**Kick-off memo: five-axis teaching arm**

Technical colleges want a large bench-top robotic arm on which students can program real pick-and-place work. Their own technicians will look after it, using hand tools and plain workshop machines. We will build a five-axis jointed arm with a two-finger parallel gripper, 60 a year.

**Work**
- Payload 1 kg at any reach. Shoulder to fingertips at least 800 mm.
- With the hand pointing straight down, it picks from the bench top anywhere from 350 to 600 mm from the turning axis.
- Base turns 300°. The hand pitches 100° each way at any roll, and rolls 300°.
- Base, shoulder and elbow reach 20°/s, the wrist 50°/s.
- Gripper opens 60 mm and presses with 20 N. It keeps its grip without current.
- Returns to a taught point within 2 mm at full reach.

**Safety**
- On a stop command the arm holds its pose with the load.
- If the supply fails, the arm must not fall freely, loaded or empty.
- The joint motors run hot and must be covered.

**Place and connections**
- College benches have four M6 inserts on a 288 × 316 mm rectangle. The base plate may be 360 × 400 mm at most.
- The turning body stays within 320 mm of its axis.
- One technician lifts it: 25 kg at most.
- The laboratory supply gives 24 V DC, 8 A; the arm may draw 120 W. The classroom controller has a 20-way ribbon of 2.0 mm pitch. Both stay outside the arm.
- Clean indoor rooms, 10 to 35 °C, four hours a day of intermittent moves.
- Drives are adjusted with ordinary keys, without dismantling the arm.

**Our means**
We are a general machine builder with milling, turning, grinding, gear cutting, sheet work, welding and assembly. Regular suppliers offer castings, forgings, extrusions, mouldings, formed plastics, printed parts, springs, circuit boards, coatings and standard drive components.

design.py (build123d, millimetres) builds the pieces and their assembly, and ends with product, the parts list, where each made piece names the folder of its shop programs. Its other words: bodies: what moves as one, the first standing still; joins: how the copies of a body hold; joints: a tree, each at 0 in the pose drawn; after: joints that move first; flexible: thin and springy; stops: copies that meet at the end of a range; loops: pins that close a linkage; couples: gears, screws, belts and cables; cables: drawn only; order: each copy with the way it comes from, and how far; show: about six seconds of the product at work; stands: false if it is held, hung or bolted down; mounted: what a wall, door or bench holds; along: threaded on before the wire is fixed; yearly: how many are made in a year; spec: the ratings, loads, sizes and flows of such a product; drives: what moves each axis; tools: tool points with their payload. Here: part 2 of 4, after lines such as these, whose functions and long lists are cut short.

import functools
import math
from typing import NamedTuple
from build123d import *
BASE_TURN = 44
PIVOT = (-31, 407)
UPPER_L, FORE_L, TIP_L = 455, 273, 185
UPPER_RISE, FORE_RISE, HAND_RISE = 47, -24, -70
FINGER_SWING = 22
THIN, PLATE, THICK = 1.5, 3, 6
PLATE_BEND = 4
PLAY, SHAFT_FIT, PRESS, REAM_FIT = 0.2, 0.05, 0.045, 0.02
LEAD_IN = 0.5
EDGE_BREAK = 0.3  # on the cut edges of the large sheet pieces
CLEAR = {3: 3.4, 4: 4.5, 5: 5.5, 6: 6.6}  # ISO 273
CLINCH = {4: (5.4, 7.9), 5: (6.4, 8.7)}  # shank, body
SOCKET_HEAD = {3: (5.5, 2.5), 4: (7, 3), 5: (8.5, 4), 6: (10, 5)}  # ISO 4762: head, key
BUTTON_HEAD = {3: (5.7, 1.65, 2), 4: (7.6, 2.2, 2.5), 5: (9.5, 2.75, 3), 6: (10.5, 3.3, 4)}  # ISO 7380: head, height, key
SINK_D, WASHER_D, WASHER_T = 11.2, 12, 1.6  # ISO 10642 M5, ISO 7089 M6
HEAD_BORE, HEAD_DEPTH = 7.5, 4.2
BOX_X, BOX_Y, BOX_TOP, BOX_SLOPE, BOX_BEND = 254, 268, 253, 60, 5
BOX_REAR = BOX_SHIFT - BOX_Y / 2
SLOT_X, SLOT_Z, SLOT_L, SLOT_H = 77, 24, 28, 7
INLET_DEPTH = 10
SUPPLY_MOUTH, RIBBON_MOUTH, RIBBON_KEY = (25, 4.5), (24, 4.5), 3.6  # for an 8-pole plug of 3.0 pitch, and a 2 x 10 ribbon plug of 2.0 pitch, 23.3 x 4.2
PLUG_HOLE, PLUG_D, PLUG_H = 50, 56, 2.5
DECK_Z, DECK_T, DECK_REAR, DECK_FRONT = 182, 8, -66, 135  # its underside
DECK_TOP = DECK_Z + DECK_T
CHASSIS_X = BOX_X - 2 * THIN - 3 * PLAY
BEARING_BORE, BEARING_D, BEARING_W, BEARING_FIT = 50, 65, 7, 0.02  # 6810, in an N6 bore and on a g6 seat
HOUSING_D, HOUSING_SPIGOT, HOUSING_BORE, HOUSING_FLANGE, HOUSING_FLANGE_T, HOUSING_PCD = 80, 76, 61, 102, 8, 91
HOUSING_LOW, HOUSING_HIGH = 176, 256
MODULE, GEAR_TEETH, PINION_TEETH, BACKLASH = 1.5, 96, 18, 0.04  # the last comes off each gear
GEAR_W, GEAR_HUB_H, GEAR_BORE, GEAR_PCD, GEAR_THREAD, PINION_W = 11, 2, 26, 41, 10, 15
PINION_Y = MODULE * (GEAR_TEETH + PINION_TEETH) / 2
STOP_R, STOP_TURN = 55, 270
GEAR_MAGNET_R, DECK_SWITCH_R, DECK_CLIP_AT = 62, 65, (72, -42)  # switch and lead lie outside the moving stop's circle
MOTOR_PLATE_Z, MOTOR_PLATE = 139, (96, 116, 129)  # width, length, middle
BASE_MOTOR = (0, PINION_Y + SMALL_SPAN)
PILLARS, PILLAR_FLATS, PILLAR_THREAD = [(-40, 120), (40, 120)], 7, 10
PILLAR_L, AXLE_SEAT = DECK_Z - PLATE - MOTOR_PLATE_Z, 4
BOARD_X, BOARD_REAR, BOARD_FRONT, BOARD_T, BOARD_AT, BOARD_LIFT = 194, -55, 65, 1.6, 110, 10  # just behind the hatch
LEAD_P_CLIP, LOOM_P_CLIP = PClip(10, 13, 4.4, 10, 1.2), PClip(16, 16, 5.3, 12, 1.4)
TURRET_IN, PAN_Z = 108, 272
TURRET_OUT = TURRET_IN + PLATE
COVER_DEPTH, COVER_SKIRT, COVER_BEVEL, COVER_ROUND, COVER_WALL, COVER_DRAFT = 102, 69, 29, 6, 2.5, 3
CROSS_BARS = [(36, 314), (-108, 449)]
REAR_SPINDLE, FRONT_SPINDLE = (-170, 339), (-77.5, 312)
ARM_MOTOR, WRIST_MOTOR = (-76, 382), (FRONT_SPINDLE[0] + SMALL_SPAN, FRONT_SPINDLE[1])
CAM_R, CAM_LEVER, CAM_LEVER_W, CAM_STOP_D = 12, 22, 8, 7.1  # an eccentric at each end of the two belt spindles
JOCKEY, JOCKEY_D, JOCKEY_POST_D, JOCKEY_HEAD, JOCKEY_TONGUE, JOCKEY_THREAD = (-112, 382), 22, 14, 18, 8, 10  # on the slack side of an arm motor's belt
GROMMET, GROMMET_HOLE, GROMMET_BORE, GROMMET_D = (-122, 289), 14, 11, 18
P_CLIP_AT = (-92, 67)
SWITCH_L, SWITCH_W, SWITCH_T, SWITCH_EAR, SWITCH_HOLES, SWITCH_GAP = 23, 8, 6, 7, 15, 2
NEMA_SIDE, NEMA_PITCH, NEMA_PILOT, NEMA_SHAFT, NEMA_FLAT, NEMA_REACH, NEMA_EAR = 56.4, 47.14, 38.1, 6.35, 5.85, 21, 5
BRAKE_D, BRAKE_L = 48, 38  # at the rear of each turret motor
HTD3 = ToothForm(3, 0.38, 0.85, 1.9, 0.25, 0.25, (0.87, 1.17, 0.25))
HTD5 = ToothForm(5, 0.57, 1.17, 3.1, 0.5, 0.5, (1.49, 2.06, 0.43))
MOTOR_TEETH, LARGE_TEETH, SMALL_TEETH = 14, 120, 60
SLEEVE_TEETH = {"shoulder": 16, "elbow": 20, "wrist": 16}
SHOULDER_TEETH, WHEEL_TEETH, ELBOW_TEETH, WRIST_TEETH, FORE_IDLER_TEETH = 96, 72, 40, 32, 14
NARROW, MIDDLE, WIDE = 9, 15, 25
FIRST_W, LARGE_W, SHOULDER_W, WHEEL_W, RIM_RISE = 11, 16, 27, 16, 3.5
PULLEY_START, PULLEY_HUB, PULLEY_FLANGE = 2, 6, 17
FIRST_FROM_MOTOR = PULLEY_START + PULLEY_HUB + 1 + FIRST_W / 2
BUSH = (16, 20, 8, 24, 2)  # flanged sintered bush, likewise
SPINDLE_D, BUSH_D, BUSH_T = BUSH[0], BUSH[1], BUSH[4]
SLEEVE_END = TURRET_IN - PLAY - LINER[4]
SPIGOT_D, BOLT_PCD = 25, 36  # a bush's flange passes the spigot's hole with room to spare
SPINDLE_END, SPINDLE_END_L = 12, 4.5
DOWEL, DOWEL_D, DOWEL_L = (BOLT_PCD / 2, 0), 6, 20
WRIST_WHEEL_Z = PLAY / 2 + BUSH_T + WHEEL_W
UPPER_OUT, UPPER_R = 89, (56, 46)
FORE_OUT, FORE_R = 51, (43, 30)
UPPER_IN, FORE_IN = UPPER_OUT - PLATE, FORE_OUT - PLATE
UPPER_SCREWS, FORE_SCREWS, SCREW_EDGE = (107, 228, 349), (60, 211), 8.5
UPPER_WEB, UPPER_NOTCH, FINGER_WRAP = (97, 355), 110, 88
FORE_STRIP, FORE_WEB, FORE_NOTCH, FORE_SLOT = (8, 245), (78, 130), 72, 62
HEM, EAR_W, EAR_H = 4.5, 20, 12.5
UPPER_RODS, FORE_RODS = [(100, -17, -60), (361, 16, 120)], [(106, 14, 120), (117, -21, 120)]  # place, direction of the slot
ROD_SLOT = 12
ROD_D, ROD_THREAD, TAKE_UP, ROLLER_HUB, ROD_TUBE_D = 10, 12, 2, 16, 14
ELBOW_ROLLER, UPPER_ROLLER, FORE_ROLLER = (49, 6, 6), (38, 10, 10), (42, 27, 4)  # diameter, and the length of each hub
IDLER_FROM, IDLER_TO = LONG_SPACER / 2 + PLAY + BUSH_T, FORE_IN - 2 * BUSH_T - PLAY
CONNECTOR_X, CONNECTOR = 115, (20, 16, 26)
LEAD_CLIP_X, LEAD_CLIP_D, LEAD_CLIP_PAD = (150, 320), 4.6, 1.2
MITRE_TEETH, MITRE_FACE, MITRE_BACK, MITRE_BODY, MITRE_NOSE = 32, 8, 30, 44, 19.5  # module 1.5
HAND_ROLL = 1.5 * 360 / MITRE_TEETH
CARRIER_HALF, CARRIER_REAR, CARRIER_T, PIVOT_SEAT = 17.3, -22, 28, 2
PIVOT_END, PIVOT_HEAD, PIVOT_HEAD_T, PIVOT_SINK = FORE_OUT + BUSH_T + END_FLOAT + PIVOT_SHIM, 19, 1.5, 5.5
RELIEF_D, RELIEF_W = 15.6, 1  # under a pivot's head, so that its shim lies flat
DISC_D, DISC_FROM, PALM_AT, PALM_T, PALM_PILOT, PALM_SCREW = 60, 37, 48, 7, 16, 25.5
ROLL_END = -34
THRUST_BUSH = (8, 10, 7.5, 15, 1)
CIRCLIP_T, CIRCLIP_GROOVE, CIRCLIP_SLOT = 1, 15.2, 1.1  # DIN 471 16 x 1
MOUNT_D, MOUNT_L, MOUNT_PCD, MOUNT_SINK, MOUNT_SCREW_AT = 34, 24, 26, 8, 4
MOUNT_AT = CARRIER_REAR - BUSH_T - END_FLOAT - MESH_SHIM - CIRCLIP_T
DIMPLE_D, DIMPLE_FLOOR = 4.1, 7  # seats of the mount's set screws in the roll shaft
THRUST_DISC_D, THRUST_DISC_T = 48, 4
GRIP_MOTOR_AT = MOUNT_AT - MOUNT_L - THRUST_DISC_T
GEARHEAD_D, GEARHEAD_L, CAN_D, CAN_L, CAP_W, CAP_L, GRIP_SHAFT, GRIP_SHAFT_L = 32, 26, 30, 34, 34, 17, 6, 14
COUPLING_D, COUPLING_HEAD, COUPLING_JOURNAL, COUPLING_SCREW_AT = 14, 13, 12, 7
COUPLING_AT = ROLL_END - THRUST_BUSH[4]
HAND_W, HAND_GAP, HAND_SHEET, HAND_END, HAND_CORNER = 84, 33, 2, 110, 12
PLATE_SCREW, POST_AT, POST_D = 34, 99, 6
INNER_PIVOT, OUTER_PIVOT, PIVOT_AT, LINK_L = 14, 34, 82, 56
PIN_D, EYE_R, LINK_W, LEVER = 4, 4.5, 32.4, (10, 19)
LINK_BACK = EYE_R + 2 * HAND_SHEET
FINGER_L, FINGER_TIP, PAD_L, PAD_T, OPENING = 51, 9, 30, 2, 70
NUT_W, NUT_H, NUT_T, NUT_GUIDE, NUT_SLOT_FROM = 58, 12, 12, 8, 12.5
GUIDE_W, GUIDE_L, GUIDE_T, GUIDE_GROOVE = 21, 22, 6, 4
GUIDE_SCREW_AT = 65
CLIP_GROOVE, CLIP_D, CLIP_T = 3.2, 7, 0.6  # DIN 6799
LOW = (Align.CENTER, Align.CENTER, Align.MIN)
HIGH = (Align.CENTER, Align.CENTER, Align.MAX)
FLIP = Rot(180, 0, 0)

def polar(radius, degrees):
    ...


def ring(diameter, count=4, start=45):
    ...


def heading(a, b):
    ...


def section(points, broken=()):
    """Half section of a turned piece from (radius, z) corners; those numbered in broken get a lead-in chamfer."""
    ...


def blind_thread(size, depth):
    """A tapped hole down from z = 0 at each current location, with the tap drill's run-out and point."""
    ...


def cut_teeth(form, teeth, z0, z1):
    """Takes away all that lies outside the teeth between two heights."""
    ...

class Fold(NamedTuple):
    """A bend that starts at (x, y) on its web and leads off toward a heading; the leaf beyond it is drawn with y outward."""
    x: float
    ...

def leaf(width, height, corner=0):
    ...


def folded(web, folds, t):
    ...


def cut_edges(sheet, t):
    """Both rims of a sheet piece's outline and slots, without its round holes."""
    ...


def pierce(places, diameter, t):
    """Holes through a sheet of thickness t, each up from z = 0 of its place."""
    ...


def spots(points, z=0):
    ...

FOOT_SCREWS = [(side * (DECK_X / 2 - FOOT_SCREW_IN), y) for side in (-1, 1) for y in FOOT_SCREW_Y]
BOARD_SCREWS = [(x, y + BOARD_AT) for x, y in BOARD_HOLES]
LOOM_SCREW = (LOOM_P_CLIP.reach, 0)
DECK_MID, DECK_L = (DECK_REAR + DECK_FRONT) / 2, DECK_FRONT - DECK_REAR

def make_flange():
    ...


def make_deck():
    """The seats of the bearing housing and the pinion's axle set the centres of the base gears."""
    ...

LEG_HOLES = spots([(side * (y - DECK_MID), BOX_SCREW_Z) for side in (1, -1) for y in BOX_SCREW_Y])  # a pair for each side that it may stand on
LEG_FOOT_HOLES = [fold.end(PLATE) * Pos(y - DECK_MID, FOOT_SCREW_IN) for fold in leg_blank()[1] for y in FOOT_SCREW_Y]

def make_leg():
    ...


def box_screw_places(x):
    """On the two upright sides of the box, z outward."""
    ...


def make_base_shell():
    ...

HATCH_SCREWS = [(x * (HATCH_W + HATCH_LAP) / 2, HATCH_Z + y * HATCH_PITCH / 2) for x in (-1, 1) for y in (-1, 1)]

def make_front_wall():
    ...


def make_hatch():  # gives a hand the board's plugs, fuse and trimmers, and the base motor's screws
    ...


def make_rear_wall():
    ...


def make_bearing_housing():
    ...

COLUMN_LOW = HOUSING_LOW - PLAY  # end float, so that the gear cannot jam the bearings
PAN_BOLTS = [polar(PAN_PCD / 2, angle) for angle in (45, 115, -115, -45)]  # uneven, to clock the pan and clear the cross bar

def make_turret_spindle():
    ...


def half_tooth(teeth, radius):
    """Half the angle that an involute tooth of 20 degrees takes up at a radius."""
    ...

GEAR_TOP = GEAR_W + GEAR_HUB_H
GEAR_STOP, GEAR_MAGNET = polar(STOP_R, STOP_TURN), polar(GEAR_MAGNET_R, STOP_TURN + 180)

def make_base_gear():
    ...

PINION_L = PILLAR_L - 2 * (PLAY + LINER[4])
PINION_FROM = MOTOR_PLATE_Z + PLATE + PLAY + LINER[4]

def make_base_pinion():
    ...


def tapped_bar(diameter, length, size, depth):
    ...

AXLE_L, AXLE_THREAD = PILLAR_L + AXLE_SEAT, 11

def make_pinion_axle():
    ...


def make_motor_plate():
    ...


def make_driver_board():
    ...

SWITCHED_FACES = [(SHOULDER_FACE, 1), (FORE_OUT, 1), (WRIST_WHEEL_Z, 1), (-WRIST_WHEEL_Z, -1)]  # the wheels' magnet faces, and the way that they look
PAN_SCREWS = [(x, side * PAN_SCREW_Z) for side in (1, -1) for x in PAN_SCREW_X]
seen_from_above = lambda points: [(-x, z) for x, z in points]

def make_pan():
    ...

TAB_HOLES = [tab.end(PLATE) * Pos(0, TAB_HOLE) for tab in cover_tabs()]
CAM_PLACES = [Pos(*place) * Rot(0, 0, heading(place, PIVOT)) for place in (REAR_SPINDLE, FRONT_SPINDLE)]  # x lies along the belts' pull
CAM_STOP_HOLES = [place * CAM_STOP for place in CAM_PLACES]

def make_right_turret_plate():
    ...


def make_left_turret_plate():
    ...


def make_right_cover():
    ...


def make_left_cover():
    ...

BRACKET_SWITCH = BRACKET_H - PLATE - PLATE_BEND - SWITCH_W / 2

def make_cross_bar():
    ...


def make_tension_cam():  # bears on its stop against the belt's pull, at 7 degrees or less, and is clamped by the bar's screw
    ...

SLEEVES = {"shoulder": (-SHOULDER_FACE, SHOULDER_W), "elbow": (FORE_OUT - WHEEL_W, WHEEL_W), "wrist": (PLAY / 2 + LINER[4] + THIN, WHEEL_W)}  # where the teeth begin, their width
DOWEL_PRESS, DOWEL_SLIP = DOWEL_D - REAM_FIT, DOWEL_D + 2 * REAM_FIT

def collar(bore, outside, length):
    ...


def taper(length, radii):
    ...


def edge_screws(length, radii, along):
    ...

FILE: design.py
UPPER_HOLES, FORE_HOLES = edge_screws(UPPER_L, UPPER_R, UPPER_SCREWS), edge_screws(FORE_L, FORE_R, FORE_SCREWS)


def link_outline(length, radii, screws, rods):
    near, far = [polar(radius, 90 - taper(length, radii)) for radius in radii]
    with BuildSketch() as outline:
        with BuildLine():
            Line(near, (length + far[0], far[1]))
            ThreePointArc((length + far[0], far[1]), (length + radii[1], 0), (length + far[0], -far[1]))
            Line((length + far[0], -far[1]), (near[0], -near[1]))
            ThreePointArc((near[0], -near[1]), (-radii[0], 0), near)
        make_face()
        with Locations(*screws):
            Circle(CLEAR[4] / 2, mode=Mode.SUBTRACT)
        with Locations(*[Pos(x, y) * Rot(0, 0, toward) * Pos((ROD_SLOT - TAKE_UP) / 2, 0) for x, y, toward in rods]):
            SlotCenterToCenter(ROD_SLOT + TAKE_UP, CLEAR[5], mode=Mode.SUBTRACT)
    return outline.sketch


def link_plate(length, radii, screws, rods, far_bore):
    with BuildPart() as plate:
        extrude(link_outline(length, radii, screws, rods), amount=PLATE, dir=(0, 0, 1))
        chamfer(cut_edges(plate, PLATE), EDGE_BREAK)
        pierce([Pos(0, 0)], SPIGOT_D, PLATE)
        pierce(spots(ring(BOLT_PCD)), CLINCH[4][0], PLATE)
        pierce(spots([DOWEL]), DOWEL_SLIP, PLATE)
        pierce([Pos(length, 0)], far_bore, PLATE)
    return plate.part


def make_upper_plate():
    return link_plate(UPPER_L, UPPER_R, UPPER_HOLES, UPPER_RODS, SPINDLE_END)


def make_fore_plate():
    return link_plate(FORE_L, FORE_R, FORE_HOLES, FORE_RODS, BUSH_D)


def side_hems(span, half, screws):
    """The two flanges of a link cover: a low hem, with an ear for each screw."""
    middle, length, folds = sum(span) / 2, span[1] - span[0], []
    for side, toward in ((1, 90), (-1, 270)):
        with BuildSketch() as hem:
            Rectangle(length, HEM, align=(Align.CENTER, Align.MIN))
            with Locations(*[(side * (x - middle), 0) for x in screws]):
                add(leaf(EAR_W, EAR_H, 3))
        folds.append(Fold(middle, side * half, toward, length, -90, THIN, hem.sketch))
    return folds


def ear_holes(half, screws):
    """On the inner face of each ear, z outward."""
    return [Pos(x, side * (half + THIN), THIN - SCREW_EDGE) * Rot(-side * 90, 0, 0) for side in (1, -1) for x in screws]


UPPER_HALF, FORE_HALF = UPPER_IN - 2 * THIN, FORE_IN - 2 * THIN
UPPER_EARS, FORE_EARS = ear_holes(UPPER_HALF, UPPER_SCREWS), ear_holes(FORE_HALF, FORE_SCREWS)


def upper_cover_blank():
    end, finger = UPPER_L * math.cos(math.radians(taper(UPPER_L, UPPER_R))), UPPER_HALF - UPPER_NOTCH / 2
    with BuildSketch() as web:
        with Locations((UPPER_WEB[0], 0)):
            Rectangle(end - UPPER_WEB[0], 2 * UPPER_HALF, align=(Align.MIN, Align.CENTER))
        with Locations((UPPER_WEB[1], 0)):
            RectangleRounded(UPPER_L, UPPER_NOTCH, 2, align=(Align.MIN, Align.CENTER), mode=Mode.SUBTRACT)
    fingers = [Fold(end, side * (UPPER_HALF - finger / 2), 0, finger, -FINGER_WRAP, UPPER_R[1] - THIN) for side in (1, -1)]
    return web.sketch, side_hems((UPPER_WEB[0], end - 10), UPPER_HALF, UPPER_SCREWS) + fingers


def make_upper_cover():
    with BuildPart() as cover:
        add(folded(*upper_cover_blank(), THIN))
        chamfer([edge for edge in cut_edges(cover, THIN) if abs(edge.center().Y) < UPPER_HALF + PLAY], EDGE_BREAK)  # the hems lie shut in against the plates
        pierce(UPPER_EARS, CLINCH[4][0], THIN)
    return cover.part


def fore_cover_blank(connector):
    with BuildSketch() as web:
        with Locations((FORE_STRIP[0], 0)):
            Rectangle(FORE_STRIP[1] - FORE_STRIP[0], 2 * FORE_HALF, align=(Align.MIN, Align.CENTER))
        for x, width, align in ((FORE_WEB[0], FORE_NOTCH, Align.MAX), (FORE_WEB[1], FORE_SLOT, Align.MIN)):
            with Locations((x, 0)):
                RectangleRounded(FORE_L, width, 2, align=(align, Align.CENTER), mode=Mode.SUBTRACT)
        if connector:
            with Locations((CONNECTOR_X, 0)):
                Rectangle(CONNECTOR[0] + PLAY, CONNECTOR[1] + PLAY, mode=Mode.SUBTRACT)
    return web.sketch, side_hems(FORE_STRIP, FORE_HALF, FORE_SCREWS)


def fore_cover(connector):
    with BuildPart() as cover:
        add(folded(*fore_cover_blank(connector), THIN))
        chamfer([edge for edge in cut_edges(cover, THIN) if (edge.center() - Vector(CONNECTOR_X, 0)).length > CONNECTOR[0] / 2 + THIN], EDGE_BREAK)  # the connector's latches need a square edge
        pierce(FORE_EARS, CLINCH[4][0], THIN)
    return cover.part


def make_fore_top_cover():
    return fore_cover(True)


def make_fore_bottom_cover():
    return fore_cover(False)


# ---- Wrist
def make_carrier():
    with BuildPart() as carrier:
        with Locations((CARRIER_REAR, 0)):
            Box(CARRIER_HALF - CARRIER_REAR, CARRIER_T, 2 * CARRIER_HALF, align=(Align.MIN, Align.CENTER, Align.CENTER))
        with Locations(Rot(0, 90, 0)):
            Hole(BUSH_D / 2)
        with Locations(Pos(0, 0, CARRIER_HALF), FLIP * Pos(0, 0, CARRIER_HALF)):
            CounterBoreHole(4 / 2, SPINDLE_D / 2, PIVOT_SEAT, CARRIER_HALF)
        sides = carrier.faces().filter_by(GeomType.PLANE).filter_by(lambda face: face.area > CARRIER_T * CARRIER_HALF)
        chamfer([edge for face in sides for edge in face.edges().filter_by(GeomType.CIRCLE)], LEAD_IN)
    return carrier.part


PIVOT_L = PIVOT_END - CARRIER_HALF + PIVOT_SEAT


def make_wrist_pivot():
    shank, top = (SPINDLE_D - SHAFT_FIT) / 2, PIVOT_L + PIVOT_HEAD_T
    with BuildPart() as pivot:
        revolve(section([(0, 0), (shank, 0), (shank, PIVOT_L), (PIVOT_HEAD / 2, PIVOT_L), (PIVOT_HEAD / 2, top), (0, top)], (1, 4)), Axis.Z)
        with Locations((0, 0, PIVOT_L - RELIEF_W)):
            add(make_ring(RELIEF_D, SPINDLE_D, RELIEF_W), mode=Mode.SUBTRACT)
        with Locations((0, 0, top)):
            CounterBoreHole(CLEAR[4] / 2, HEAD_BORE / 2, PIVOT_SINK)
    return pivot.part


def hand_flange_blank():
    shaft, seat, spigot, pilot = [(d - SHAFT_FIT) / 2 for d in (SPINDLE_D, BUSH_D, SPIGOT_D, PALM_PILOT)]
    bore = THRUST_BUSH[1] / 2
    with BuildPart() as blank:
        revolve(section([(bore, ROLL_END), (shaft, ROLL_END), (shaft, MITRE_NOSE), (seat, MITRE_NOSE), (seat, MITRE_BACK - PLATE), (spigot, MITRE_BACK - PLATE),
                         (spigot, MITRE_BACK), (MITRE_BODY / 2, MITRE_BACK), (MITRE_BODY / 2, DISC_FROM), (DISC_D / 2, DISC_FROM), (DISC_D / 2, PALM_AT), (pilot, PALM_AT),
                         (pilot, PALM_AT + 2), (bore, PALM_AT + 2)], (0, 1, 3, 5, 9, 10, 12)), Axis.Z)
    return blank.part


PALM_SCREWS = [(-PALM_SCREW, 0), (PALM_SCREW, 0)]
MOUNT_SET_SCREWS = [Pos(0, 0, -MOUNT_SCREW_AT) * Rot(0, 0, a) * Rot(0, 90, 0) for a in (0, 90)]  # from the mount's front face


def make_hand_flange():
    with BuildPart() as flange:
        add(hand_flange_blank())
        with Locations(*spots(ring(BOLT_PCD), PALM_AT)):
            CounterBoreHole(CLEAR[4] / 2, HEAD_BORE / 2, HEAD_DEPTH, PALM_AT - MITRE_BACK)
        pierce(spots(PALM_SCREWS, DISC_FROM), 4, PALM_AT - DISC_FROM)
        with Locations((0, 0, MOUNT_AT)):  # the circlip's groove
            add(make_ring(CIRCLIP_GROOVE, SPINDLE_D, CIRCLIP_SLOT), mode=Mode.SUBTRACT)
        pierce([Pos(0, 0, MOUNT_AT) * place * Pos(0, 0, DIMPLE_FLOOR) for place in MOUNT_SET_SCREWS], DIMPLE_D, SPINDLE_D)
    return flange.part


def make_motor_mount():
    with BuildPart() as mount:
        add(collar(SPINDLE_D, MOUNT_D, MOUNT_L))
        with Locations(*spots(ring(MOUNT_PCD), MOUNT_L)):
            CounterBoreHole(CLEAR[3] / 2, 6 / 2, MOUNT_SINK)
        pierce([Pos(0, 0, MOUNT_L) * place for place in MOUNT_SET_SCREWS], 4, MOUNT_D)
    return mount.part


THRUST_FACE = COUPLING_AT - COUPLING_HEAD - PLAY / 2 - GRIP_MOTOR_AT
GEARHEAD_PILOT = 2


def make_thrust_disc():
    """Its nose centres it in the mount and takes the lead screw's push in opening, so that none reaches the gearhead's shaft."""
    nose, recess, bore = (SPINDLE_D - SHAFT_FIT) / 2, GEARHEAD_PILOT + PLAY, CLEAR[6] / 2
    with BuildPart() as disc:
        revolve(section([(SPINDLE_D / 2, 0), (THRUST_DISC_D / 2, 0), (THRUST_DISC_D / 2, THRUST_DISC_T), (nose, THRUST_DISC_T), (nose, THRUST_FACE), (bore, THRUST_FACE),
                         (bore, recess), (SPINDLE_D / 2, recess)], (0, 1, 2, 4)), Axis.Z)
        pierce(spots(ring(MOUNT_PCD)), CLEAR[3], THRUST_DISC_T)
    return disc.part


COUPLING_SET_SCREW = Pos(0, 0, -COUPLING_SCREW_AT) * Rot(0, 90, 0)


def make_screw_coupling():
    journal, bore = (THRUST_BUSH[0] - SHAFT_FIT) / 2, GRIP_SHAFT / 2
    with BuildPart() as coupling:
        revolve(section([(bore, -COUPLING_HEAD), (COUPLING_D / 2, -COUPLING_HEAD), (COUPLING_D / 2, 0), (journal, 0), (journal, COUPLING_JOURNAL), (bore, COUPLING_JOURNAL)], (1,)), Axis.Z)
        pierce([COUPLING_SET_SCREW], 3, COUPLING_D)
    return coupling.part


# ---- Gripper
PALM_SIDE_HOLES = [Pos(x, side * HAND_GAP / 2, PALM_T / 2) * Rot(-side * 90, 0, 0) for side in (1, -1) for x in (-PLATE_SCREW, PLATE_SCREW)]
PALM_THREAD = 8


def make_palm():
    with BuildPart() as palm:
        Box(HAND_W, HAND_GAP, PALM_T, align=LOW)
        Hole(PALM_PILOT / 2)
        chamfer(palm.edges().filter_by(GeomType.CIRCLE).sort_by(Axis.Z)[0], LEAD_IN)
        with Locations(*spots(PALM_SCREWS, PALM_T)):
            CounterBoreHole(CLEAR[4] / 2, HEAD_BORE / 2, HEAD_DEPTH)
        with Locations(*PALM_SIDE_HOLES):
            add(blind_thread(3, PALM_THREAD), mode=Mode.SUBTRACT)
    return palm.part


BODY_PIVOTS = [(side * x, PIVOT_AT) for side in (1, -1) for x in (INNER_PIVOT, OUTER_PIVOT)]
BODY_SCREWS = [(-PLATE_SCREW, PALM_AT + PALM_T / 2), (PLATE_SCREW, PALM_AT + PALM_T / 2), (0, POST_AT)]
GUIDE_AT = PALM_AT + PALM_T
GUIDE_SCREWS = [(side * (GUIDE_W + NUT_GUIDE) / 4, GUIDE_SCREW_AT) for side in (-1, 1)]


def gripper_plate_outline():
    half = HAND_W / 2
    with BuildSketch() as outline:
        Polygon((-half, PALM_AT), (half, PALM_AT), (half, HAND_END - HAND_CORNER), (half - HAND_CORNER, HAND_END), (HAND_CORNER - half, HAND_END), (-half, HAND_END - HAND_CORNER), align=None)
        fillet(outline.vertices(), 2)
        with Locations(*BODY_SCREWS, *GUIDE_SCREWS):
            Circle(CLEAR[3] / 2, mode=Mode.SUBTRACT)
    return outline.sketch


def make_gripper_plate():
    with BuildPart() as plate:
        extrude(gripper_plate_outline(), amount=HAND_SHEET)
        pierce(spots(BODY_PIVOTS), PIN_D, HAND_SHEET)
    return plate.part


GUIDE_HOLES = [(x, y - GUIDE_AT) for x, y in GUIDE_SCREWS]


def make_guide():  # stands on the palm inside a gripper plate, and keeps the crosshead square
    with BuildPart() as guide:
        Box(GUIDE_W, GUIDE_L, GUIDE_T, align=(Align.CENTER, Align.MIN, Align.MIN))
        Box(NUT_GUIDE, GUIDE_L, GUIDE_GROOVE, align=(Align.CENTER, Align.MIN, Align.MIN), mode=Mode.SUBTRACT)
        pierce(spots(GUIDE_HOLES), 3, GUIDE_T)
    return guide.part


def make_post():
    return tapped_bar(POST_D, HAND_GAP, 3, PALM_THREAD)


def channel_blank(width, span, cheek):
    """A channel along y; cheek: the outline of its two sides, x along the channel and y up from the bend."""
    half, middle, length = width / 2 - 2 * HAND_SHEET, sum(span) / 2, span[1] - span[0]
    with BuildSketch() as web:
        with Locations((0, middle)):
            Rectangle(2 * half, length)
    side = Pos(-middle, 0) * cheek
    return web.sketch, [Fold(-half, middle, 180, length, 90, HAND_SHEET, side), Fold(half, middle, 0, length, 90, HAND_SHEET, side.mirror(Plane.YZ))]


def channel_holes(width, points):
    return [Pos(-width / 2, along, 2 * HAND_SHEET + up) * Rot(0, 90, 0) for along, up in points]


LINK_EYES = [(0, EYE_R), (LINK_L, EYE_R)]
LEVER_EYE = (-LEVER[1], EYE_R + LEVER[0])
LINK_SPAN = (6, LINK_L - 6)
FINGER_EYES = [(0, EYE_R), (0, EYE_R + OUTER_PIVOT - INNER_PIVOT)]
FINGER_W = HAND_GAP + 2 * HAND_SHEET


def link_blank(lever):
    with BuildSketch() as cheek:
        SlotCenterPoint((LINK_L / 2, EYE_R), LINK_EYES[1], 2 * EYE_R)
        if lever:
            SlotCenterPoint((LEVER_EYE[0] / 2, (EYE_R + LEVER_EYE[1]) / 2), LEVER_EYE, 2 * EYE_R)
    return channel_blank(LINK_W, LINK_SPAN, cheek.sketch)


def make_inner_link():
    with BuildPart() as link:
        add(folded(*link_blank(False), HAND_SHEET))
        pierce(channel_holes(LINK_W, LINK_EYES), PIN_D, LINK_W)
    return link.part


def make_outer_link():
    with BuildPart() as link:
        add(folded(*link_blank(True), HAND_SHEET))
        pierce(channel_holes(LINK_W, LINK_EYES), PIN_D, LINK_W)
        pierce(channel_holes(LINK_W, [LEVER_EYE]), PIN_D - REAM_FIT, LINK_W)
    return link.part


def finger_blank():
    top = FINGER_EYES[1][1] + EYE_R
    with BuildSketch() as cheek:
        Polygon((-EYE_R, 0), (FINGER_L, 0), (FINGER_L, FINGER_TIP), (2 * EYE_R, top), (-EYE_R, top), align=None)
        fillet([v for v in cheek.vertices() if v.X < 0 or v.Y > 1], 4)
    return channel_blank(FINGER_W, (LINK_SPAN[0], FINGER_L), cheek.sketch)


def make_finger():
    with BuildPart() as finger:
        add(folded(*finger_blank(), HAND_SHEET))
        pierce(channel_holes(FINGER_W, FINGER_EYES), PIN_D, FINGER_W)
    return finger.part


def pad_outline():
    with BuildSketch() as outline:
        RectangleRounded(FINGER_W - 4 * HAND_SHEET - 1, PAD_L, 2)
    return outline.sketch


def make_finger_pad():
    with BuildPart() as pad:
        extrude(pad_outline(), amount=PAD_T)
    return pad.part


NUT_SPAN = HAND_GAP - 2 * (GUIDE_T - GUIDE_GROOVE) - PLAY


def crosshead_cross(stock=0):
    with BuildSketch() as cross:
        Rectangle(NUT_W + 2 * stock, NUT_T + 2 * stock)
        Rectangle(NUT_GUIDE - SHAFT_FIT + 2 * stock, NUT_SPAN + 2 * stock)
    return cross.sketch


def crosshead_outline():
    with BuildSketch() as outline:
        add(crosshead_cross())
        fillet([v for v in outline.vertices() if abs(v.X) < NUT_GUIDE and abs(v.Y) < NUT_T], 3.5)
    return outline.sketch


NUT_SLOT = PIN_D + 0.1


def make_crosshead():
    with BuildPart() as crosshead:
        extrude(crosshead_outline(), amount=NUT_H / 2, both=True)
        Hole(6 / 2)
        with BuildSketch(Plane.XZ):
            with GridLocations(NUT_W, 0, 2, 1):
                Rectangle(NUT_W - 2 * NUT_SLOT_FROM, NUT_SLOT)
        extrude(amount=NUT_T, both=True, mode=Mode.SUBTRACT)
    return crosshead.part


# ---- Bought parts
def cut_key(flats, top, depth):
    with Locations((0, 0, top)):
        add(extrude(Face(Wire.make_polygon(ring(flats / math.cos(math.pi / 6), 6, 0))), amount=-depth, dir=(0, 0, 1), mode=Mode.PRIVATE), mode=Mode.SUBTRACT)


def make_socket_screw(size, length):
    head, key = SOCKET_HEAD[size]
    with BuildPart() as screw:
        Cylinder(head / 2, size, align=LOW)
        chamfer(screw.edges().group_by(Axis.Z)[-1], size / 12)
        Cylinder(size / 2, length, align=HIGH)
        cut_key(key, size, 0.55 * size)
    return screw.part


def make_button_screw(size, length):
    head, height, key = BUTTON_HEAD[size]
    with BuildPart() as screw:
        with BuildSketch(Plane.XZ):
            with BuildLine():
                Polyline((0.3 * head, height), (0, height), (0, -length), (size / 2, -length), (size / 2, 0), (head / 2, 0), (head / 2, 0.15 * height))
                RadiusArc((head / 2, 0.15 * height), (0.3 * head, height), -0.6 * head)
            make_face()
        revolve(axis=Axis.Z)
        cut_key(key, height, 0.6 * height)
    return screw.part


def make_countersunk_screw(length):
    with BuildPart() as screw:
        revolve(section([(0, -length), (2.5, -length), (2.5, 2.5 - SINK_D / 2), (SINK_D / 2, 0), (0, 0)]), Axis.Z)
        cut_key(3, 0, 2)
    return screw.part


def make_set_screw(size, length):
    with BuildPart() as screw:
        Cylinder(size / 2, length, align=HIGH)
        cut_key(size / 2, 0, 0.4 * length)
    return screw.part


def make_pillar():
    with BuildPart() as pillar:
        Cylinder(0.59 * PILLAR_FLATS, PILLAR_L, align=LOW)
        chamfer(pillar.edges().filter_by(GeomType.CIRCLE), 0.08 * PILLAR_FLATS)
        with BuildSketch():
            RegularPolygon(PILLAR_FLATS / 2, 6, major_radius=False, rotation=30)
        extrude(amount=PILLAR_L, mode=Mode.INTERSECT)
        pierce([Pos(0, 0, 0), Pos(0, 0, PILLAR_L - PILLAR_THREAD)], 4, PILLAR_THREAD)
    return pillar.part


def make_ring(bore, outside, length):
    with BuildPart() as part:
        Cylinder(outside / 2, length, align=LOW)
        if bore:
            Hole(bore / 2)
    return part.part


def make_dowel(diameter, length):
    with BuildPart() as dowel:
        Cylinder((diameter + 0.01) / 2, length, align=LOW)  # m6
        chamfer(dowel.edges().filter_by(GeomType.CIRCLE), 0.2)
    return dowel.part


def make_p_clip(size):
    """The leads run along y; the screw is at +x."""
    with BuildPart() as clip:
        with BuildSketch(Plane.XZ):
            Rectangle(size.reach + size.width / 2, 2 * size.band, align=Align.MIN)
            with Locations((0, size.band + size.bore / 2)):
                Circle(size.bore / 2 + size.band)
                Circle(size.bore / 2, mode=Mode.SUBTRACT)
        extrude(amount=size.width / 2, both=True)
        pierce([Pos(size.reach, 0)], size.hole, 2 * size.band)
    return clip.part


def make_lead_clip():
    """An open hook on an adhesive pad; the lead runs along x."""
    with BuildPart() as clip:
        Box(16, 16, LEAD_CLIP_PAD, align=LOW)
        with BuildSketch(Plane.YZ):
            with Locations((0, LEAD_CLIP_PAD + LEAD_CLIP_D / 2)):
                Circle(LEAD_CLIP_D / 2 + 1)
                Circle(LEAD_CLIP_D / 2, mode=Mode.SUBTRACT)
                Rectangle(0.7 * LEAD_CLIP_D, LEAD_CLIP_D, align=(Align.CENTER, Align.MIN), mode=Mode.SUBTRACT)
        extrude(amount=4, both=True)
    return clip.part


def make_circlip():
    inner, back, lug, lug_w, gap, eye = CIRCLIP_GROOVE / 2, 2.2, 3.7, 3.4, 3.3, 1.7
    across = (gap + lug_w) / 2
    with BuildPart() as circlip:
        with BuildSketch():
            with Locations((0, 0.2 * back)):
                Circle(inner + 0.8 * back)
            with Locations((-across, -0.6 * inner), (across, -0.6 * inner)):
                Rectangle(lug_w, inner + lug, align=(Align.CENTER, Align.MAX))
            Circle(inner + lug, mode=Mode.INTERSECT)
            Circle(inner, mode=Mode.SUBTRACT)
            Rectangle(gap, inner + 2 * lug, align=(Align.CENTER, Align.MAX), mode=Mode.SUBTRACT)
            with Locations(*[(side * across, -math.sqrt((inner + lug - eye) ** 2 - across ** 2)) for side in (-1, 1)]):
                Circle(eye / 2, mode=Mode.SUBTRACT)
        extrude(amount=CIRCLIP_T)
    return circlip.part


def make_clinch_nut(size):
    shank, body = CLINCH[size]
    with BuildPart() as nut:
        Cylinder(body / 2, 2, align=LOW)
        Cylinder(shank / 2, 0.9, align=HIGH)
        Hole(size / 2)
    return nut.part


def make_bush(bore, outside, length, flange, flange_t):
    with BuildPart() as bush:
        Cylinder(flange / 2, flange_t, align=LOW)
        Cylinder((outside + PRESS) / 2, length - flange_t, align=HIGH)
        Hole(bore / 2)
    return bush.part


def make_stepper(length, brake_l=0):
    with BuildPart() as motor:
        Box(NEMA_SIDE, NEMA_SIDE, length, align=HIGH)
        chamfer(motor.edges().filter_by(Axis.Z), 4)
        with Locations(*[Rot(0, 0, 45 + 90 * k) * Pos(NEMA_PITCH / math.sqrt(2) + 5, 0, -NEMA_EAR) for k in range(4)]):
            Box(19.6, 9.6, length, align=HIGH, mode=Mode.SUBTRACT)
        if brake_l:
            with Locations((0, 0, -length)):
                Cylinder(BRAKE_D / 2, brake_l, align=HIGH)
        Cylinder(NEMA_PILOT / 2, 1.6, align=LOW)
        with GridLocations(NEMA_PITCH, NEMA_PITCH, 2, 2):
            Hole(5.1 / 2)
        with Locations((0, 0, 1.6)):
            Hole(NEMA_SHAFT / 2 + 0.05, 20)
    return motor.part


def make_flatted_shaft(diameter, flat, z0, z1, flat_l):
    with BuildPart() as shaft:
        with Locations((0, 0, z1)):
            Cylinder(diameter / 2, z1 - z0, align=HIGH)
        with Locations((flat - diameter / 2, 0, z1)):
            Box(diameter, diameter, flat_l, align=(Align.MIN, Align.CENTER, Align.MAX), mode=Mode.SUBTRACT)
    return shaft.part


PULLEY_SET_SCREW = Pos(0, 0, PULLEY_HUB / 2) * Rot(0, 90, 0)


def make_motor_pulley():
    top = PULLEY_HUB + 1 + FIRST_W
    with BuildPart() as pulley:
        Cylinder(PULLEY_FLANGE / 2, top + 1, align=LOW)
        Hole(NEMA_SHAFT / 2)
        cut_teeth(HTD3, MOTOR_TEETH, PULLEY_HUB + 1, top)
        pierce([PULLEY_SET_SCREW], 3, 10)
    return pulley.part


ARM_PULLEY_L = LARGE_W + 2


def make_arm_pulley():
    """No hub: its D bore lies on the whole length of the shaft's flat."""
    with BuildPart() as pulley:
        Cylinder(PULLEY_FLANGE / 2, ARM_PULLEY_L, align=LOW)
        add(make_flatted_shaft(NEMA_SHAFT + SHAFT_FIT, NEMA_FLAT + SHAFT_FIT, 0, ARM_PULLEY_L, ARM_PULLEY_L), mode=Mode.SUBTRACT)
        cut_teeth(HTD3, MOTOR_TEETH, 1, 1 + LARGE_W)
    return pulley.part


def make_mitre_gear():
    """The cone's apex is the origin. The teeth have the involute of the back cone."""
    cone, root = MODULE * MITRE_TEETH / math.sqrt(2), math.sqrt(0.5)
    teeth, shrink = MITRE_TEETH * math.sqrt(2), 1 - MITRE_FACE / cone
    on_cone = lambda rise, across=0: Vector((cone + rise) * root, across, (cone - rise) * root)
    rises = [MODULE * k for k in (-1.6, -0.6, 0, 0.5, 1)]
    flank = [(rise, (cone + rise) * half_tooth(teeth, cone + rise)) for rise in rises]
    heel = [on_cone(rise, -across) for rise, across in flank] + [on_cone(rise, across) for rise, across in flank[::-1]]
    tooth = Solid.make_loft([Wire.make_polygon(heel), Wire.make_polygon([p * shrink for p in heel])], ruled=True)
    big, small = on_cone(-1.25 * MODULE), on_cone(-1.25 * MODULE) * shrink
    with BuildPart() as gear:
        revolve(section([(BUSH_D / 2, MITRE_NOSE), (small.X, MITRE_NOSE), (big.X, big.Z), (MITRE_BODY / 2, big.Z + big.X - MITRE_BODY / 2), (MITRE_BODY / 2, MITRE_BACK),
                         (SPIGOT_D / 2, MITRE_BACK), (SPIGOT_D / 2, MITRE_BACK - PLATE - PLAY), (BUSH_D / 2, MITRE_BACK - PLATE - PLAY)]), Axis.Z)
        with PolarLocations(0, MITRE_TEETH):
            add(tooth)
        pierce(spots(ring(BOLT_PCD), MITRE_BACK - 7), 4, 7)
    return gear.part


def make_gearhead():
    with BuildPart() as head:
        Cylinder(GEARHEAD_D / 2, GEARHEAD_L, align=HIGH)
        Cylinder((SPINDLE_D - SHAFT_FIT) / 2, GEARHEAD_PILOT, align=LOW)
        pierce(spots(ring(MOUNT_PCD), -6), 3, 6)
        pierce([Pos(0, 0, -10)], GRIP_SHAFT + 0.1, 12)
    return head.part


def make_encoder_cap():
    with BuildPart() as cap:
        Box(CAP_W, CAP_W, CAP_L, align=HIGH)
        fillet(cap.edges().filter_by(Axis.Z), 4)
        chamfer(cap.edges().group_by(Axis.Z)[0], 1)
    return cap.part


def make_reed_switch():
    with BuildPart() as switch:
        Box(SWITCH_L, SWITCH_W, SWITCH_T, align=LOW)
        with Locations((0, -SWITCH_EAR)):
            Box(SWITCH_L, 2 * SWITCH_EAR - SWITCH_W, PLATE, align=LOW)
            with GridLocations(SWITCH_HOLES, 0, 2, 1):
                Hole(3.2 / 2)
    return switch.part


def make_connector():
    length, width, height = CONNECTOR
    with BuildPart() as connector:
        with Locations((0, 0, -6)):
            Box(length, width, height / 2 + 6, align=LOW)
        Box(length + 4, width + 4, 2, align=LOW)
        with Locations((0, 0, height / 2)):
            Box(length + 3, width + 3, height / 2, align=LOW)
        with Locations((0, 0, height)), GridLocations(length / 3, width / 2, 3, 2):
            Hole(2, 5)
        with Locations((0, 0, -THIN - 0.1)):
            Box(length / 3, width + 1.2, 1.5, align=HIGH)  # the two latches
    return connector.part


def make_inlet(mouth, key=0):
    with BuildPart() as inlet:
        with BuildSketch():
            RectangleRounded(SLOT_L - PLAY, SLOT_H - PLAY, 1.5)
        extrude(amount=-INLET_DEPTH)
        with BuildSketch():
            RectangleRounded(SLOT_L + 1, SLOT_H + 1, 1.5)
        extrude(amount=0.6)
        with Locations((0, 0, -THIN - 0.1)):
            Box(SLOT_L / 3, SLOT_H + 1, 1.5, align=HIGH)  # the two latches
        with Locations((0, 0, 0.6)):
            Box(*mouth, 7, align=HIGH, mode=Mode.SUBTRACT)
            if key:
                Box(key, SLOT_H / 2 - 2 * PLAY, 7, align=(Align.CENTER, Align.MIN, Align.MAX), mode=Mode.SUBTRACT)
    return inlet.part


def make_hole_plug():
    skirt = PLUG_HOLE / 2 - 0.1
    with BuildPart() as plug:
        revolve(section([(0, 1), (skirt - 1, 1), (skirt - 1, -7), (skirt - 0.4, -7), (skirt + 0.5, -THIN - 0.6), (skirt, -THIN - 0.05), (skirt, 0), (PLUG_D / 2, 0), (PLUG_D / 2 - 1.5, PLUG_H), (0, PLUG_H)]), Axis.Z)
    return plug.part


def make_grommet():
    bore, waist, lip = GROMMET_BORE / 2, GROMMET_HOLE / 2, GROMMET_D / 2
    with BuildPart() as grommet:
        revolve(section([(bore, -1.5), (lip, -1.5), (lip, 0), (waist, 0), (waist, PLATE), (lip, PLATE), (lip, PLATE + 1.5), (bore, PLATE + 1.5)]), Axis.Z)
    return grommet.part


def make_finger_pin():
    groove = FINGER_W + 0.1
    with BuildPart() as pin:
        Cylinder(3.5, 1.2, align=LOW)
        Cylinder((PIN_D - SHAFT_FIT) / 2, groove + 2, align=HIGH)
        with Locations((0, 0, -groove - CLIP_T - 0.05)):
            add(make_ring(CLIP_GROOVE, PIN_D + 1, CLIP_T + 0.05), mode=Mode.SUBTRACT)
    return pin.part


def make_clip():
    with BuildPart() as clip:
        with BuildSketch():
            Circle(CLIP_D / 2)
            Circle(CLIP_GROOVE / 2, mode=Mode.SUBTRACT)
            Rectangle(CLIP_D, 0.85 * CLIP_GROOVE, align=(Align.MIN, Align.CENTER), mode=Mode.SUBTRACT)
        extrude(amount=CLIP_T)
    return clip.part


def belt_path(form, wheels):
    """wheels, counter-clockwise: (place, teeth, angle of a groove), or (place, 0, diameter) for a roller on the belt's back.
    For each: place, pitch radius (negative on a roller), the angles at which the belt meets and leaves it, and the free run after it."""
    radii = [form.pitch * teeth / (2 * math.pi) if teeth else -diameter / 2 - form.back - 0.02 for _, teeth, diameter in wheels]
    leaves, runs = [], []
    for k, (place, _, _) in enumerate(wheels):
        after = (k + 1) % len(wheels)
        distance, step = math.dist(place, wheels[after][0]), radii[k] - radii[after]
        leaves.append(math.radians(heading(place, wheels[after][0])) - math.acos(step / distance))
        runs.append(math.sqrt(distance ** 2 - step ** 2))
    way = lambda k: math.copysign(1, radii[k])
    return [(wheels[k][0], radii[k], leaves[k - 1], leaves[k - 1] + way(k) * (way(k) * (leaves[k] - leaves[k - 1]) % math.tau), runs[k]) for k in range(len(wheels))]


def belt_length(form, wheels):
    return sum(radius * (off - on) + run for _, radius, on, off, run in belt_path(form, wheels))


def make_belt(form, width, wheels):
    path, length = belt_path(form, wheels), belt_length(form, wheels)

    def point(s, out):
        s %= length
        for (x, y), radius, on, off, run in path:
            arc = radius * (off - on)
            if s <= arc + run + 1e-9:
                a, past = on + min(s, arc) / radius, max(s - arc, 0)
                return x + (radius + out) * math.cos(a) - past * math.sin(a), y + (radius + out) * math.sin(a) + past * math.cos(a), 0
            s -= arc + run

    (crown, height, root), seated, back, s = form.tooth, [], [], 0
    for (_, radius, on, off, run), (_, count, groove) in zip(path, wheels):
        arc = radius * (off - on)
        if count:
            near = math.sqrt(2 * radius * height) if arc > form.pitch else form.pitch  # teeth this far along the free run still lie in their grooves
            first = ((math.radians(groove) - on) * radius + near) % form.pitch - near
            seated.append([s + first + k * form.pitch for k in range(int((arc + near - first) / form.pitch) + 1)])
        back += [Edge.make_three_point_arc(*[point(s + arc * k / 2, form.back) for k in range(3)]), Edge.make_line(point(s + arc, form.back), point(s + arc + run, form.back))]
        s += arc + run
    teeth = []
    for here, there in zip(seated, seated[1:] + [[seated[0][0] + length]]):
        free = round((there[0] - here[-1]) / form.pitch)
        teeth += here + [here[-1] + (there[0] - here[-1]) * k / free for k in range(1, free)]
    half = math.sqrt((crown + root) ** 2 - (height - crown - root) ** 2)
    turn = math.acos((root + crown - height) / (crown + root))
    fillet_points = [(half - root * math.sin(turn * k / 2), root - root * math.cos(turn * k / 2)) for k in range(3)]  # along, depth
    flank = [(-along, depth) for along, depth in fillet_points] + [(0, height)] + fillet_points[::-1]
    outlines = [[point(s + along, 0.06 - form.land - depth) for along, depth in flank] for s in teeth]
    inside = []
    for tooth, following in zip(outlines, outlines[1:] + outlines[:1]):
        inside += [*[Edge.make_three_point_arc(*tooth[k:k + 3]) for k in (0, 2, 4)], Edge.make_line(tooth[-1], following[0])]
    with BuildPart() as belt:
        extrude(Pos(0, 0, -width / 2) * Face(Wire(back), [Wire(inside)]), amount=width, dir=(0, 0, 1))
    return belt.part


# ---- Where things stand
WORLD = Location()
BASE = Rot(0, 0, BASE_TURN)
TURRET = Location(Plane((0, 0, 0), x_dir=(-1, 0, 0), z_dir=(0, 1, 0)))
UPPER = TURRET * Pos(*PIVOT) * Rot(0, 0, UPPER_RISE)
FORE = UPPER * Pos(UPPER_L, 0) * Rot(0, 0, FORE_RISE - UPPER_RISE)
CARRIER = FORE * Pos(FORE_L, 0) * Rot(0, 0, HAND_RISE - FORE_RISE)
SOCKET = CARRIER * Rot(0, 90, 0)

HAND = CARRIER * Rot(HAND_ROLL, 0, 0) * Rot(0, 90, 0)
GRIP = HAND * Rot(90, 0, 0)
ELBOW = UPPER * Pos(UPPER_L, 0)
REAR, FRONT = TURRET * Pos(*REAR_SPINDLE), TURRET * Pos(*FRONT_SPINDLE)
DECK = BASE * Pos(0, 0, DECK_Z)
LEGS = [BASE * Pos(side * (CHASSIS_X / 2 - PLATE), DECK_MID) * Rot(0, 0, side * 90) * Rot(90, 0, 0) for side in (-1, 1)]
FRONT_WALL = BASE * Pos(0, BOX_REAR + BOX_Y) * Rot(90, 0, 0)
PINION = BASE * Pos(0, PINION_Y)
GEAR = Pos(0, 0, COLUMN_LOW - GEAR_TOP)
PINION_PHASE = 270 + 180 / PINION_TEETH - (-(90 + BASE_TURN) % (360 / GEAR_TEETH)) * GEAR_TEETH / PINION_TEETH


def up(z):
    return Pos(0, 0, z)


def down(z):
    return Pos(0, 0, z) * FLIP


def both(frame, z):
    """Right and left of a side view's middle, z outward."""
    return [frame * up(z), frame * down(-z)]


def each(frames, *places):
    return [frame * place for frame in frames for place in places]


def relative(a, b):
    return a[0] - b[0], a[1] - b[1]


def lever_height(swing):
    return PIVOT_AT + LEVER[0] * math.sin(math.radians(swing)) - LEVER[1] * math.cos(math.radians(swing))


BOLTS = lambda z: spots(ring(BOLT_PCD), z)
LEG_NUTS = each(LEGS[:1], *LEG_HOLES[2:]) + each(LEGS[1:], *LEG_HOLES[:2])
DECK_CLIP = DECK * Pos(*DECK_CLIP_AT) * Rot(0, 0, 90) * FLIP
LOOM_CLIP = BASE * up(THICK)
ARM_MOTORS = each(both(TURRET * Pos(*ARM_MOTOR), TURRET_OUT), FLIP)  # elbow, shoulder
SMALL_MOTORS = each(both(TURRET * Pos(*WRIST_MOTOR), TURRET_OUT), FLIP) + [BASE * Pos(*BASE_MOTOR, MOTOR_PLATE_Z) * Rot(0, 0, 90)]  # right wrist, left wrist, base
MOTORS = ARM_MOTORS + SMALL_MOTORS
JOCKEYS = both(TURRET * Pos(*JOCKEY), TURRET_IN)
SLEEVE_PLACES = [(REAR, "elbow"), (REAR * FLIP, "shoulder"), (FRONT, "wrist"), (FRONT * FLIP, "wrist")]
SLEEVE_STARTS = [frame * up(SLEEVES[kind][0] - THIN) for frame, kind in SLEEVE_PLACES]
LINERS = [place for start, (frame, _) in zip(SLEEVE_STARTS, SLEEVE_PLACES) for place in (start * FLIP, frame * up(SLEEVE_END))] + [PINION * down(PINION_FROM), PINION * up(PINION_FROM + PINION_L)]
BASE_BELT = PINION * up(MOTOR_PLATE_Z + FIRST_FROM_MOTOR) * Rot(0, 0, 90)
BRACKETS = [TURRET * Pos(PIVOT[0], PAN_Z + THICK + PLATE + PLATE_BEND, face + way * (SWITCH_GAP + SWITCH_T)) * Rot(0, 90 - 90 * way, 0) for face, way in SWITCHED_FACES]
SWITCHES = each(BRACKETS, Pos(0, BRACKET_SWITCH) * Rot(0, 180, 0)) + [DECK * Pos(DECK_SWITCH_R, 0) * Rot(0, 0, -90) * FLIP]
BAR_ENDS = [end for place in (*CROSS_BARS, REAR_SPINDLE, FRONT_SPINDLE) for end in both(TURRET * Pos(*place), TURRET_OUT)]
TAB_NUTS = each([TURRET * up(TURRET_IN)], *[place * up(PLATE) for place in TAB_HOLES])
TAB_NUTS += [Location(Plane((p.position.X, -p.position.Y, p.position.Z), z_dir=(p.z_axis.direction.X, -p.z_axis.direction.Y, p.z_axis.direction.Z))) for p in TAB_NUTS]
COVER_SCREWS = each(TAB_NUTS, down(-PLATE - COVER_WALL - 0.02))
P_CLIPS = [Pos(-P_CLIP_AT[0], side * P_CLIP_AT[1], PAN_Z + THICK) * Rot(0, 0, -side * 90) for side in (1, -1)]
DRIVE_WHEELS = [UPPER * up(FORE_OUT)] + both(UPPER, WRIST_WHEEL_Z)  # elbow, right wrist, left wrist
SHOULDER_WHEEL = UPPER * down(-UPPER_IN)
BOSSES, WHEEL_BOSS = [UPPER * up(UPPER_OUT), FORE * down(-FORE_OUT)], UPPER * down(-UPPER_OUT)
ELBOW_PULLEYS = [UPPER * up(FORE_OUT), FORE * up(FORE_OUT)]
DOWELS = [SHOULDER_WHEEL * up(PLATE - PLAY - DOWEL_L), ELBOW_PULLEYS[0] * up(-WHEEL_W / 2), ELBOW_PULLEYS[1] * up(PLAY - PLATE)]
WRIST_PULLEYS = both(UPPER, WRIST_WHEEL_Z) + both(CARRIER, MITRE_BACK)
IDLERS = both(ELBOW, IDLER_FROM)
HUBS = both(TURRET * Pos(*PIVOT), TURRET_OUT) + both(ELBOW, UPPER_OUT)
UPPER_COVERS = each([UPPER, UPPER * FLIP], Rot(0, 0, -taper(UPPER_L, UPPER_R)) * Pos(0, UPPER_R[0] - THIN) * Rot(-90, 0, 0))
FORE_COVERS = each([FORE, FORE * FLIP], Rot(0, 0, -taper(FORE_L, FORE_R)) * Pos(0, FORE_R[0] - THIN) * Rot(-90, 0, 0))
LEAD_CLIPS = each(UPPER_COVERS[:1], *[Pos(x, 0) * FLIP for x in LEAD_CLIP_X])
EARS = each(UPPER_COVERS, *UPPER_EARS) + each(FORE_COVERS, *FORE_EARS)
UPPER_ROD_PLACES, FORE_ROD_PLACES = [UPPER * Pos(x, y) for x, y, _ in UPPER_RODS], [FORE * Pos(x, y) for x, y, _ in FORE_RODS]
ROD_ENDS = [end for rod in UPPER_ROD_PLACES for end in both(rod, UPPER_OUT)] + [end for rod in FORE_ROD_PLACES for end in both(rod, FORE_OUT)]
ROD_TUBES = [place for rod in UPPER_ROD_PLACES for place in both(rod, UPPER_IN / 2 + 1.5 * PLAY)][1:]
GRIP_SIDES = [GRIP, GRIP * Rot(0, 180, 0)]
SWING = Rot(0, 0, -FINGER_SWING)
REACH = polar(LINK_L, 90 - FINGER_SWING)
INNER_LINKS, OUTER_LINKS = [each(GRIP_SIDES, Pos(x, PIVOT_AT) * SWING * Rot(0, -90, 0) * up(-LINK_BACK)) for x in (INNER_PIVOT, OUTER_PIVOT)]
FINGERS = each(GRIP_SIDES, Pos(INNER_PIVOT + REACH[0], PIVOT_AT + REACH[1]) * Rot(0, 90, 0) * up(-LINK_BACK))
FINGER_PIVOTS = [(side * (x + REACH[0]), PIVOT_AT + REACH[1]) for side in (1, -1) for x in (INNER_PIVOT, OUTER_PIVOT)]
FINGER_PINS = each([GRIP], *spots(BODY_PIVOTS + FINGER_PIVOTS, FINGER_W / 2))
LEVER_PINS = each(OUTER_LINKS, channel_holes(LINK_W, [LEVER_EYE])[0] * up(PLAY))
GRIP_MOTOR, MOUNT = HAND * up(GRIP_MOTOR_AT), HAND * up(MOUNT_AT - MOUNT_L)
INLETS = [BASE * Pos(x, BOX_REAR, SLOT_Z) * Rot(90, 0, 0) for x in (-SLOT_X, SLOT_X)]  # supply, controller

LARGE_LOOP = [((0, 0), LARGE_TEETH, 0), (relative(ARM_MOTOR, REAR_SPINDLE), MOTOR_TEETH, 0), (relative(JOCKEY, REAR_SPINDLE), 0, JOCKEY_D)]
SMALL_LOOP = [((0, 0), SMALL_TEETH, 0), (relative(WRIST_MOTOR, FRONT_SPINDLE), MOTOR_TEETH, 0)]
second_loop = lambda spindle, kind, teeth: [((0, 0), SLEEVE_TEETH[kind], 0), (relative(PIVOT, spindle), teeth, UPPER_RISE)]
ELBOW_LOOP = [((0, 0), ELBOW_TEETH, 0), (UPPER_RODS[0][:2], 0, ELBOW_ROLLER[0]), ((UPPER_L, 0), ELBOW_TEETH, FORE_RISE - UPPER_RISE)]
UPPER_LOOP = [((0, 0), WRIST_TEETH, 0), (UPPER_RODS[0][:2], 0, UPPER_ROLLER[0]), ((UPPER_L, 0), WRIST_TEETH, 0), (UPPER_RODS[1][:2], 0, UPPER_ROLLER[0])]
FORE_LOOP = [((0, 0), WRIST_TEETH, UPPER_RISE - FORE_RISE), (FORE_RODS[1][:2], FORE_IDLER_TEETH, 0), ((FORE_L, 0), WRIST_TEETH, HAND_RISE - FORE_RISE), (FORE_RODS[0][:2], 0, FORE_ROLLER[0])]
BELTS = {"Large motor belt": (HTD3, MIDDLE, LARGE_LOOP), "Small motor belt": (HTD3, NARROW, SMALL_LOOP),
         "Shoulder belt": (HTD5, WIDE, second_loop(REAR_SPINDLE, "shoulder", SHOULDER_TEETH)), "Elbow wheel belt": (HTD5, MIDDLE, second_loop(REAR_SPINDLE, "elbow", WHEEL_TEETH)),
         "Wrist wheel belt": (HTD5, MIDDLE, second_loop(FRONT_SPINDLE, "wrist", WHEEL_TEETH)), "Elbow belt": (HTD5, WIDE, ELBOW_LOOP),
         "Upper wrist belt": (HTD5, NARROW, UPPER_LOOP), "Fore wrist belt": (HTD5, NARROW, FORE_LOOP)}


def at(places, piece):
    return [place * piece for place in places]


if __name__ == "__main__":
    bush, clinch_nut, belt = make_bush(*BUSH), make_clinch_nut(4), {name: make_belt(*sizes) for name, sizes in BELTS.items()}
    assembly = Compound(children=[
        BASE * make_flange(),  # Flange-1
        DECK * make_deck(),  # Deck-1
        *at(LEGS, make_leg()),  # Leg
        BASE * up(BOX_TOP - THIN) * make_base_shell(),  # Base shell-1
        FRONT_WALL * make_front_wall(),  # Front wall-1
        FRONT_WALL * up(-THIN) * make_hatch(),  # Hatch-1
        *at(each([FRONT_WALL], *spots(HATCH_SCREWS, THIN)), clinch_nut),  # Hatch nut
        *at(each(each([FRONT_WALL], *spots(HATCH_SCREWS)), down(-THIN)), make_button_screw(4, 8)),  # Hatch screw
        BASE * Pos(0, BOX_REAR + THIN) * Rot(90, 0, 0) * make_rear_wall(),  # Rear wall-1
        *at(each([BASE], *box_screw_places(BOX_X / 2)), make_button_screw(4, 8)),  # Box screw
        *at(each(LEG_NUTS, FLIP), clinch_nut),  # Leg nut
        PINION * up(BOX_TOP) * make_hole_plug(),  # Hole plug-1
        INLETS[0] * make_inlet(SUPPLY_MOUTH),  # Supply socket-1
        INLETS[1] * make_inlet(RIBBON_MOUTH, RIBBON_KEY),  # Controller socket-1
        *at(each(each(LEGS, *LEG_FOOT_HOLES), FLIP), make_clinch_nut(5)),  # Foot nut
        *at(each(each([BASE], *spots(FOOT_SCREWS)), FLIP), make_countersunk_screw(12)),  # Foot screw
        *at(each([DECK], *spots(FOOT_SCREWS, DECK_T)), make_socket_screw(5, 16)),  # Deck screw
        BASE * Pos(0, BOARD_AT, THICK + BOARD_LIFT) * make_driver_board(),  # Driver board-1
        *at(each([BASE], *spots(BOARD_SCREWS, THICK)), make_ring(3.2, 6, BOARD_LIFT)),  # Board spacer
        *at(each([BASE], *spots(BOARD_SCREWS, THICK + BOARD_LIFT + BOARD_T)), make_socket_screw(3, 16)),  # Board screw
        LOOM_CLIP * make_p_clip(LOOM_P_CLIP),  # Loom clip-1
        LOOM_CLIP * Pos(*LOOM_SCREW, 2 * LOOM_P_CLIP.band) * make_button_screw(5, 8),  # Loom screw-1
        BASE * up(HOUSING_LOW) * make_bearing_housing(),  # Bearing housing-1
        *at(each([DECK], *spots(ring(HOUSING_PCD), DECK_T + HOUSING_FLANGE_T)), make_socket_screw(5, 16)),  # Housing screw
        *at([up(HOUSING_LOW), up(HOUSING_HIGH - BEARING_W)], make_ring(57.6, BEARING_D, BEARING_W)),  # Bearing outer ring
        *at([up(HOUSING_LOW), up(HOUSING_HIGH - BEARING_W)], make_ring(BEARING_BORE, 57.5, BEARING_W)),  # Bearing inner ring
        up(COLUMN_LOW) * make_turret_spindle(),  # Turret spindle-1
        GEAR * make_base_gear(),  # Base gear-1
        *at(each(each([GEAR], *spots(ring(GEAR_PCD))), FLIP), make_socket_screw(4, 20)),  # Gear screw
        *at([GEAR * Pos(*GEAR_STOP, GEAR_W), DECK * Pos(STOP_R, 0) * FLIP], make_socket_screw(6, 10)),  # Stop screw
        PINION * up(DECK_Z + AXLE_SEAT - AXLE_L / 2) * make_pinion_axle(),  # Pinion axle-1
        *at([PINION * up(DECK_TOP), PINION * down(MOTOR_PLATE_Z)], make_socket_screw(6, 12)),  # Axle screw
        PINION * up(PINION_FROM) * Rot(0, 0, PINION_PHASE) * make_base_pinion(),  # Base pinion-1
        BASE * up(MOTOR_PLATE_Z) * make_motor_plate(),  # Motor plate-1
        *at(each([BASE], *spots(PILLARS, MOTOR_PLATE_Z + PLATE)), make_pillar()),  # Pillar
        *at(each([DECK], *spots(PILLARS, DECK_T)), make_socket_screw(4, 16)),  # Pillar top screw
        *at(each(each([BASE], *spots(PILLARS)), down(MOTOR_PLATE_Z)), make_socket_screw(4, 10)),  # Pillar screw

        up(PAN_Z) * make_pan(),  # Pan-1
        *at(spots(PAN_BOLTS, PAN_Z + THICK), make_socket_screw(5, 16)),  # Pan screw
        TURRET * up(TURRET_IN) * make_right_turret_plate(),  # Right turret plate-1
        TURRET * up(-TURRET_IN) * make_left_turret_plate(),  # Left turret plate-1
        *at(each(spots(seen_from_above(PAN_SCREWS), PAN_Z - PLATE), FLIP), make_button_screw(5, 8)),  # Turret plate screw
        TURRET * up(TURRET_IN) * make_right_cover(),  # Right cover-1
        TURRET * up(-TURRET_IN) * make_left_cover(),  # Left cover-1
        *at(COVER_SCREWS, make_button_screw(4, 8)),  # Cover screw
        *at(TAB_NUTS, clinch_nut),  # Tab nut
        *at(both(TURRET * Pos(*GROMMET), TURRET_IN), make_grommet()),  # Grommet
        *at(P_CLIPS, make_p_clip(LEAD_P_CLIP)),  # P-clip
        *at(each(P_CLIPS, Pos(LEAD_P_CLIP.reach, 0, 2 * LEAD_P_CLIP.band)), make_button_screw(4, 8)),  # P-clip screw
        *at(each([TURRET], *spots(CROSS_BARS)) + [REAR, FRONT], make_cross_bar()),  # Cross bar
        *at(BAR_ENDS[:4], make_ring(6.4, WASHER_D, WASHER_T)),  # Bar washer
        *at(each(each([TURRET], *CAM_PLACES), up(TURRET_OUT), up(-TURRET_OUT - PLATE)), make_tension_cam()),  # Tension cam
        *at([place for hole in CAM_STOP_HOLES for place in both(TURRET * hole, TURRET_IN)], make_ring(4, CAM_STOP_D, 2 * PLATE)),  # Cam stop
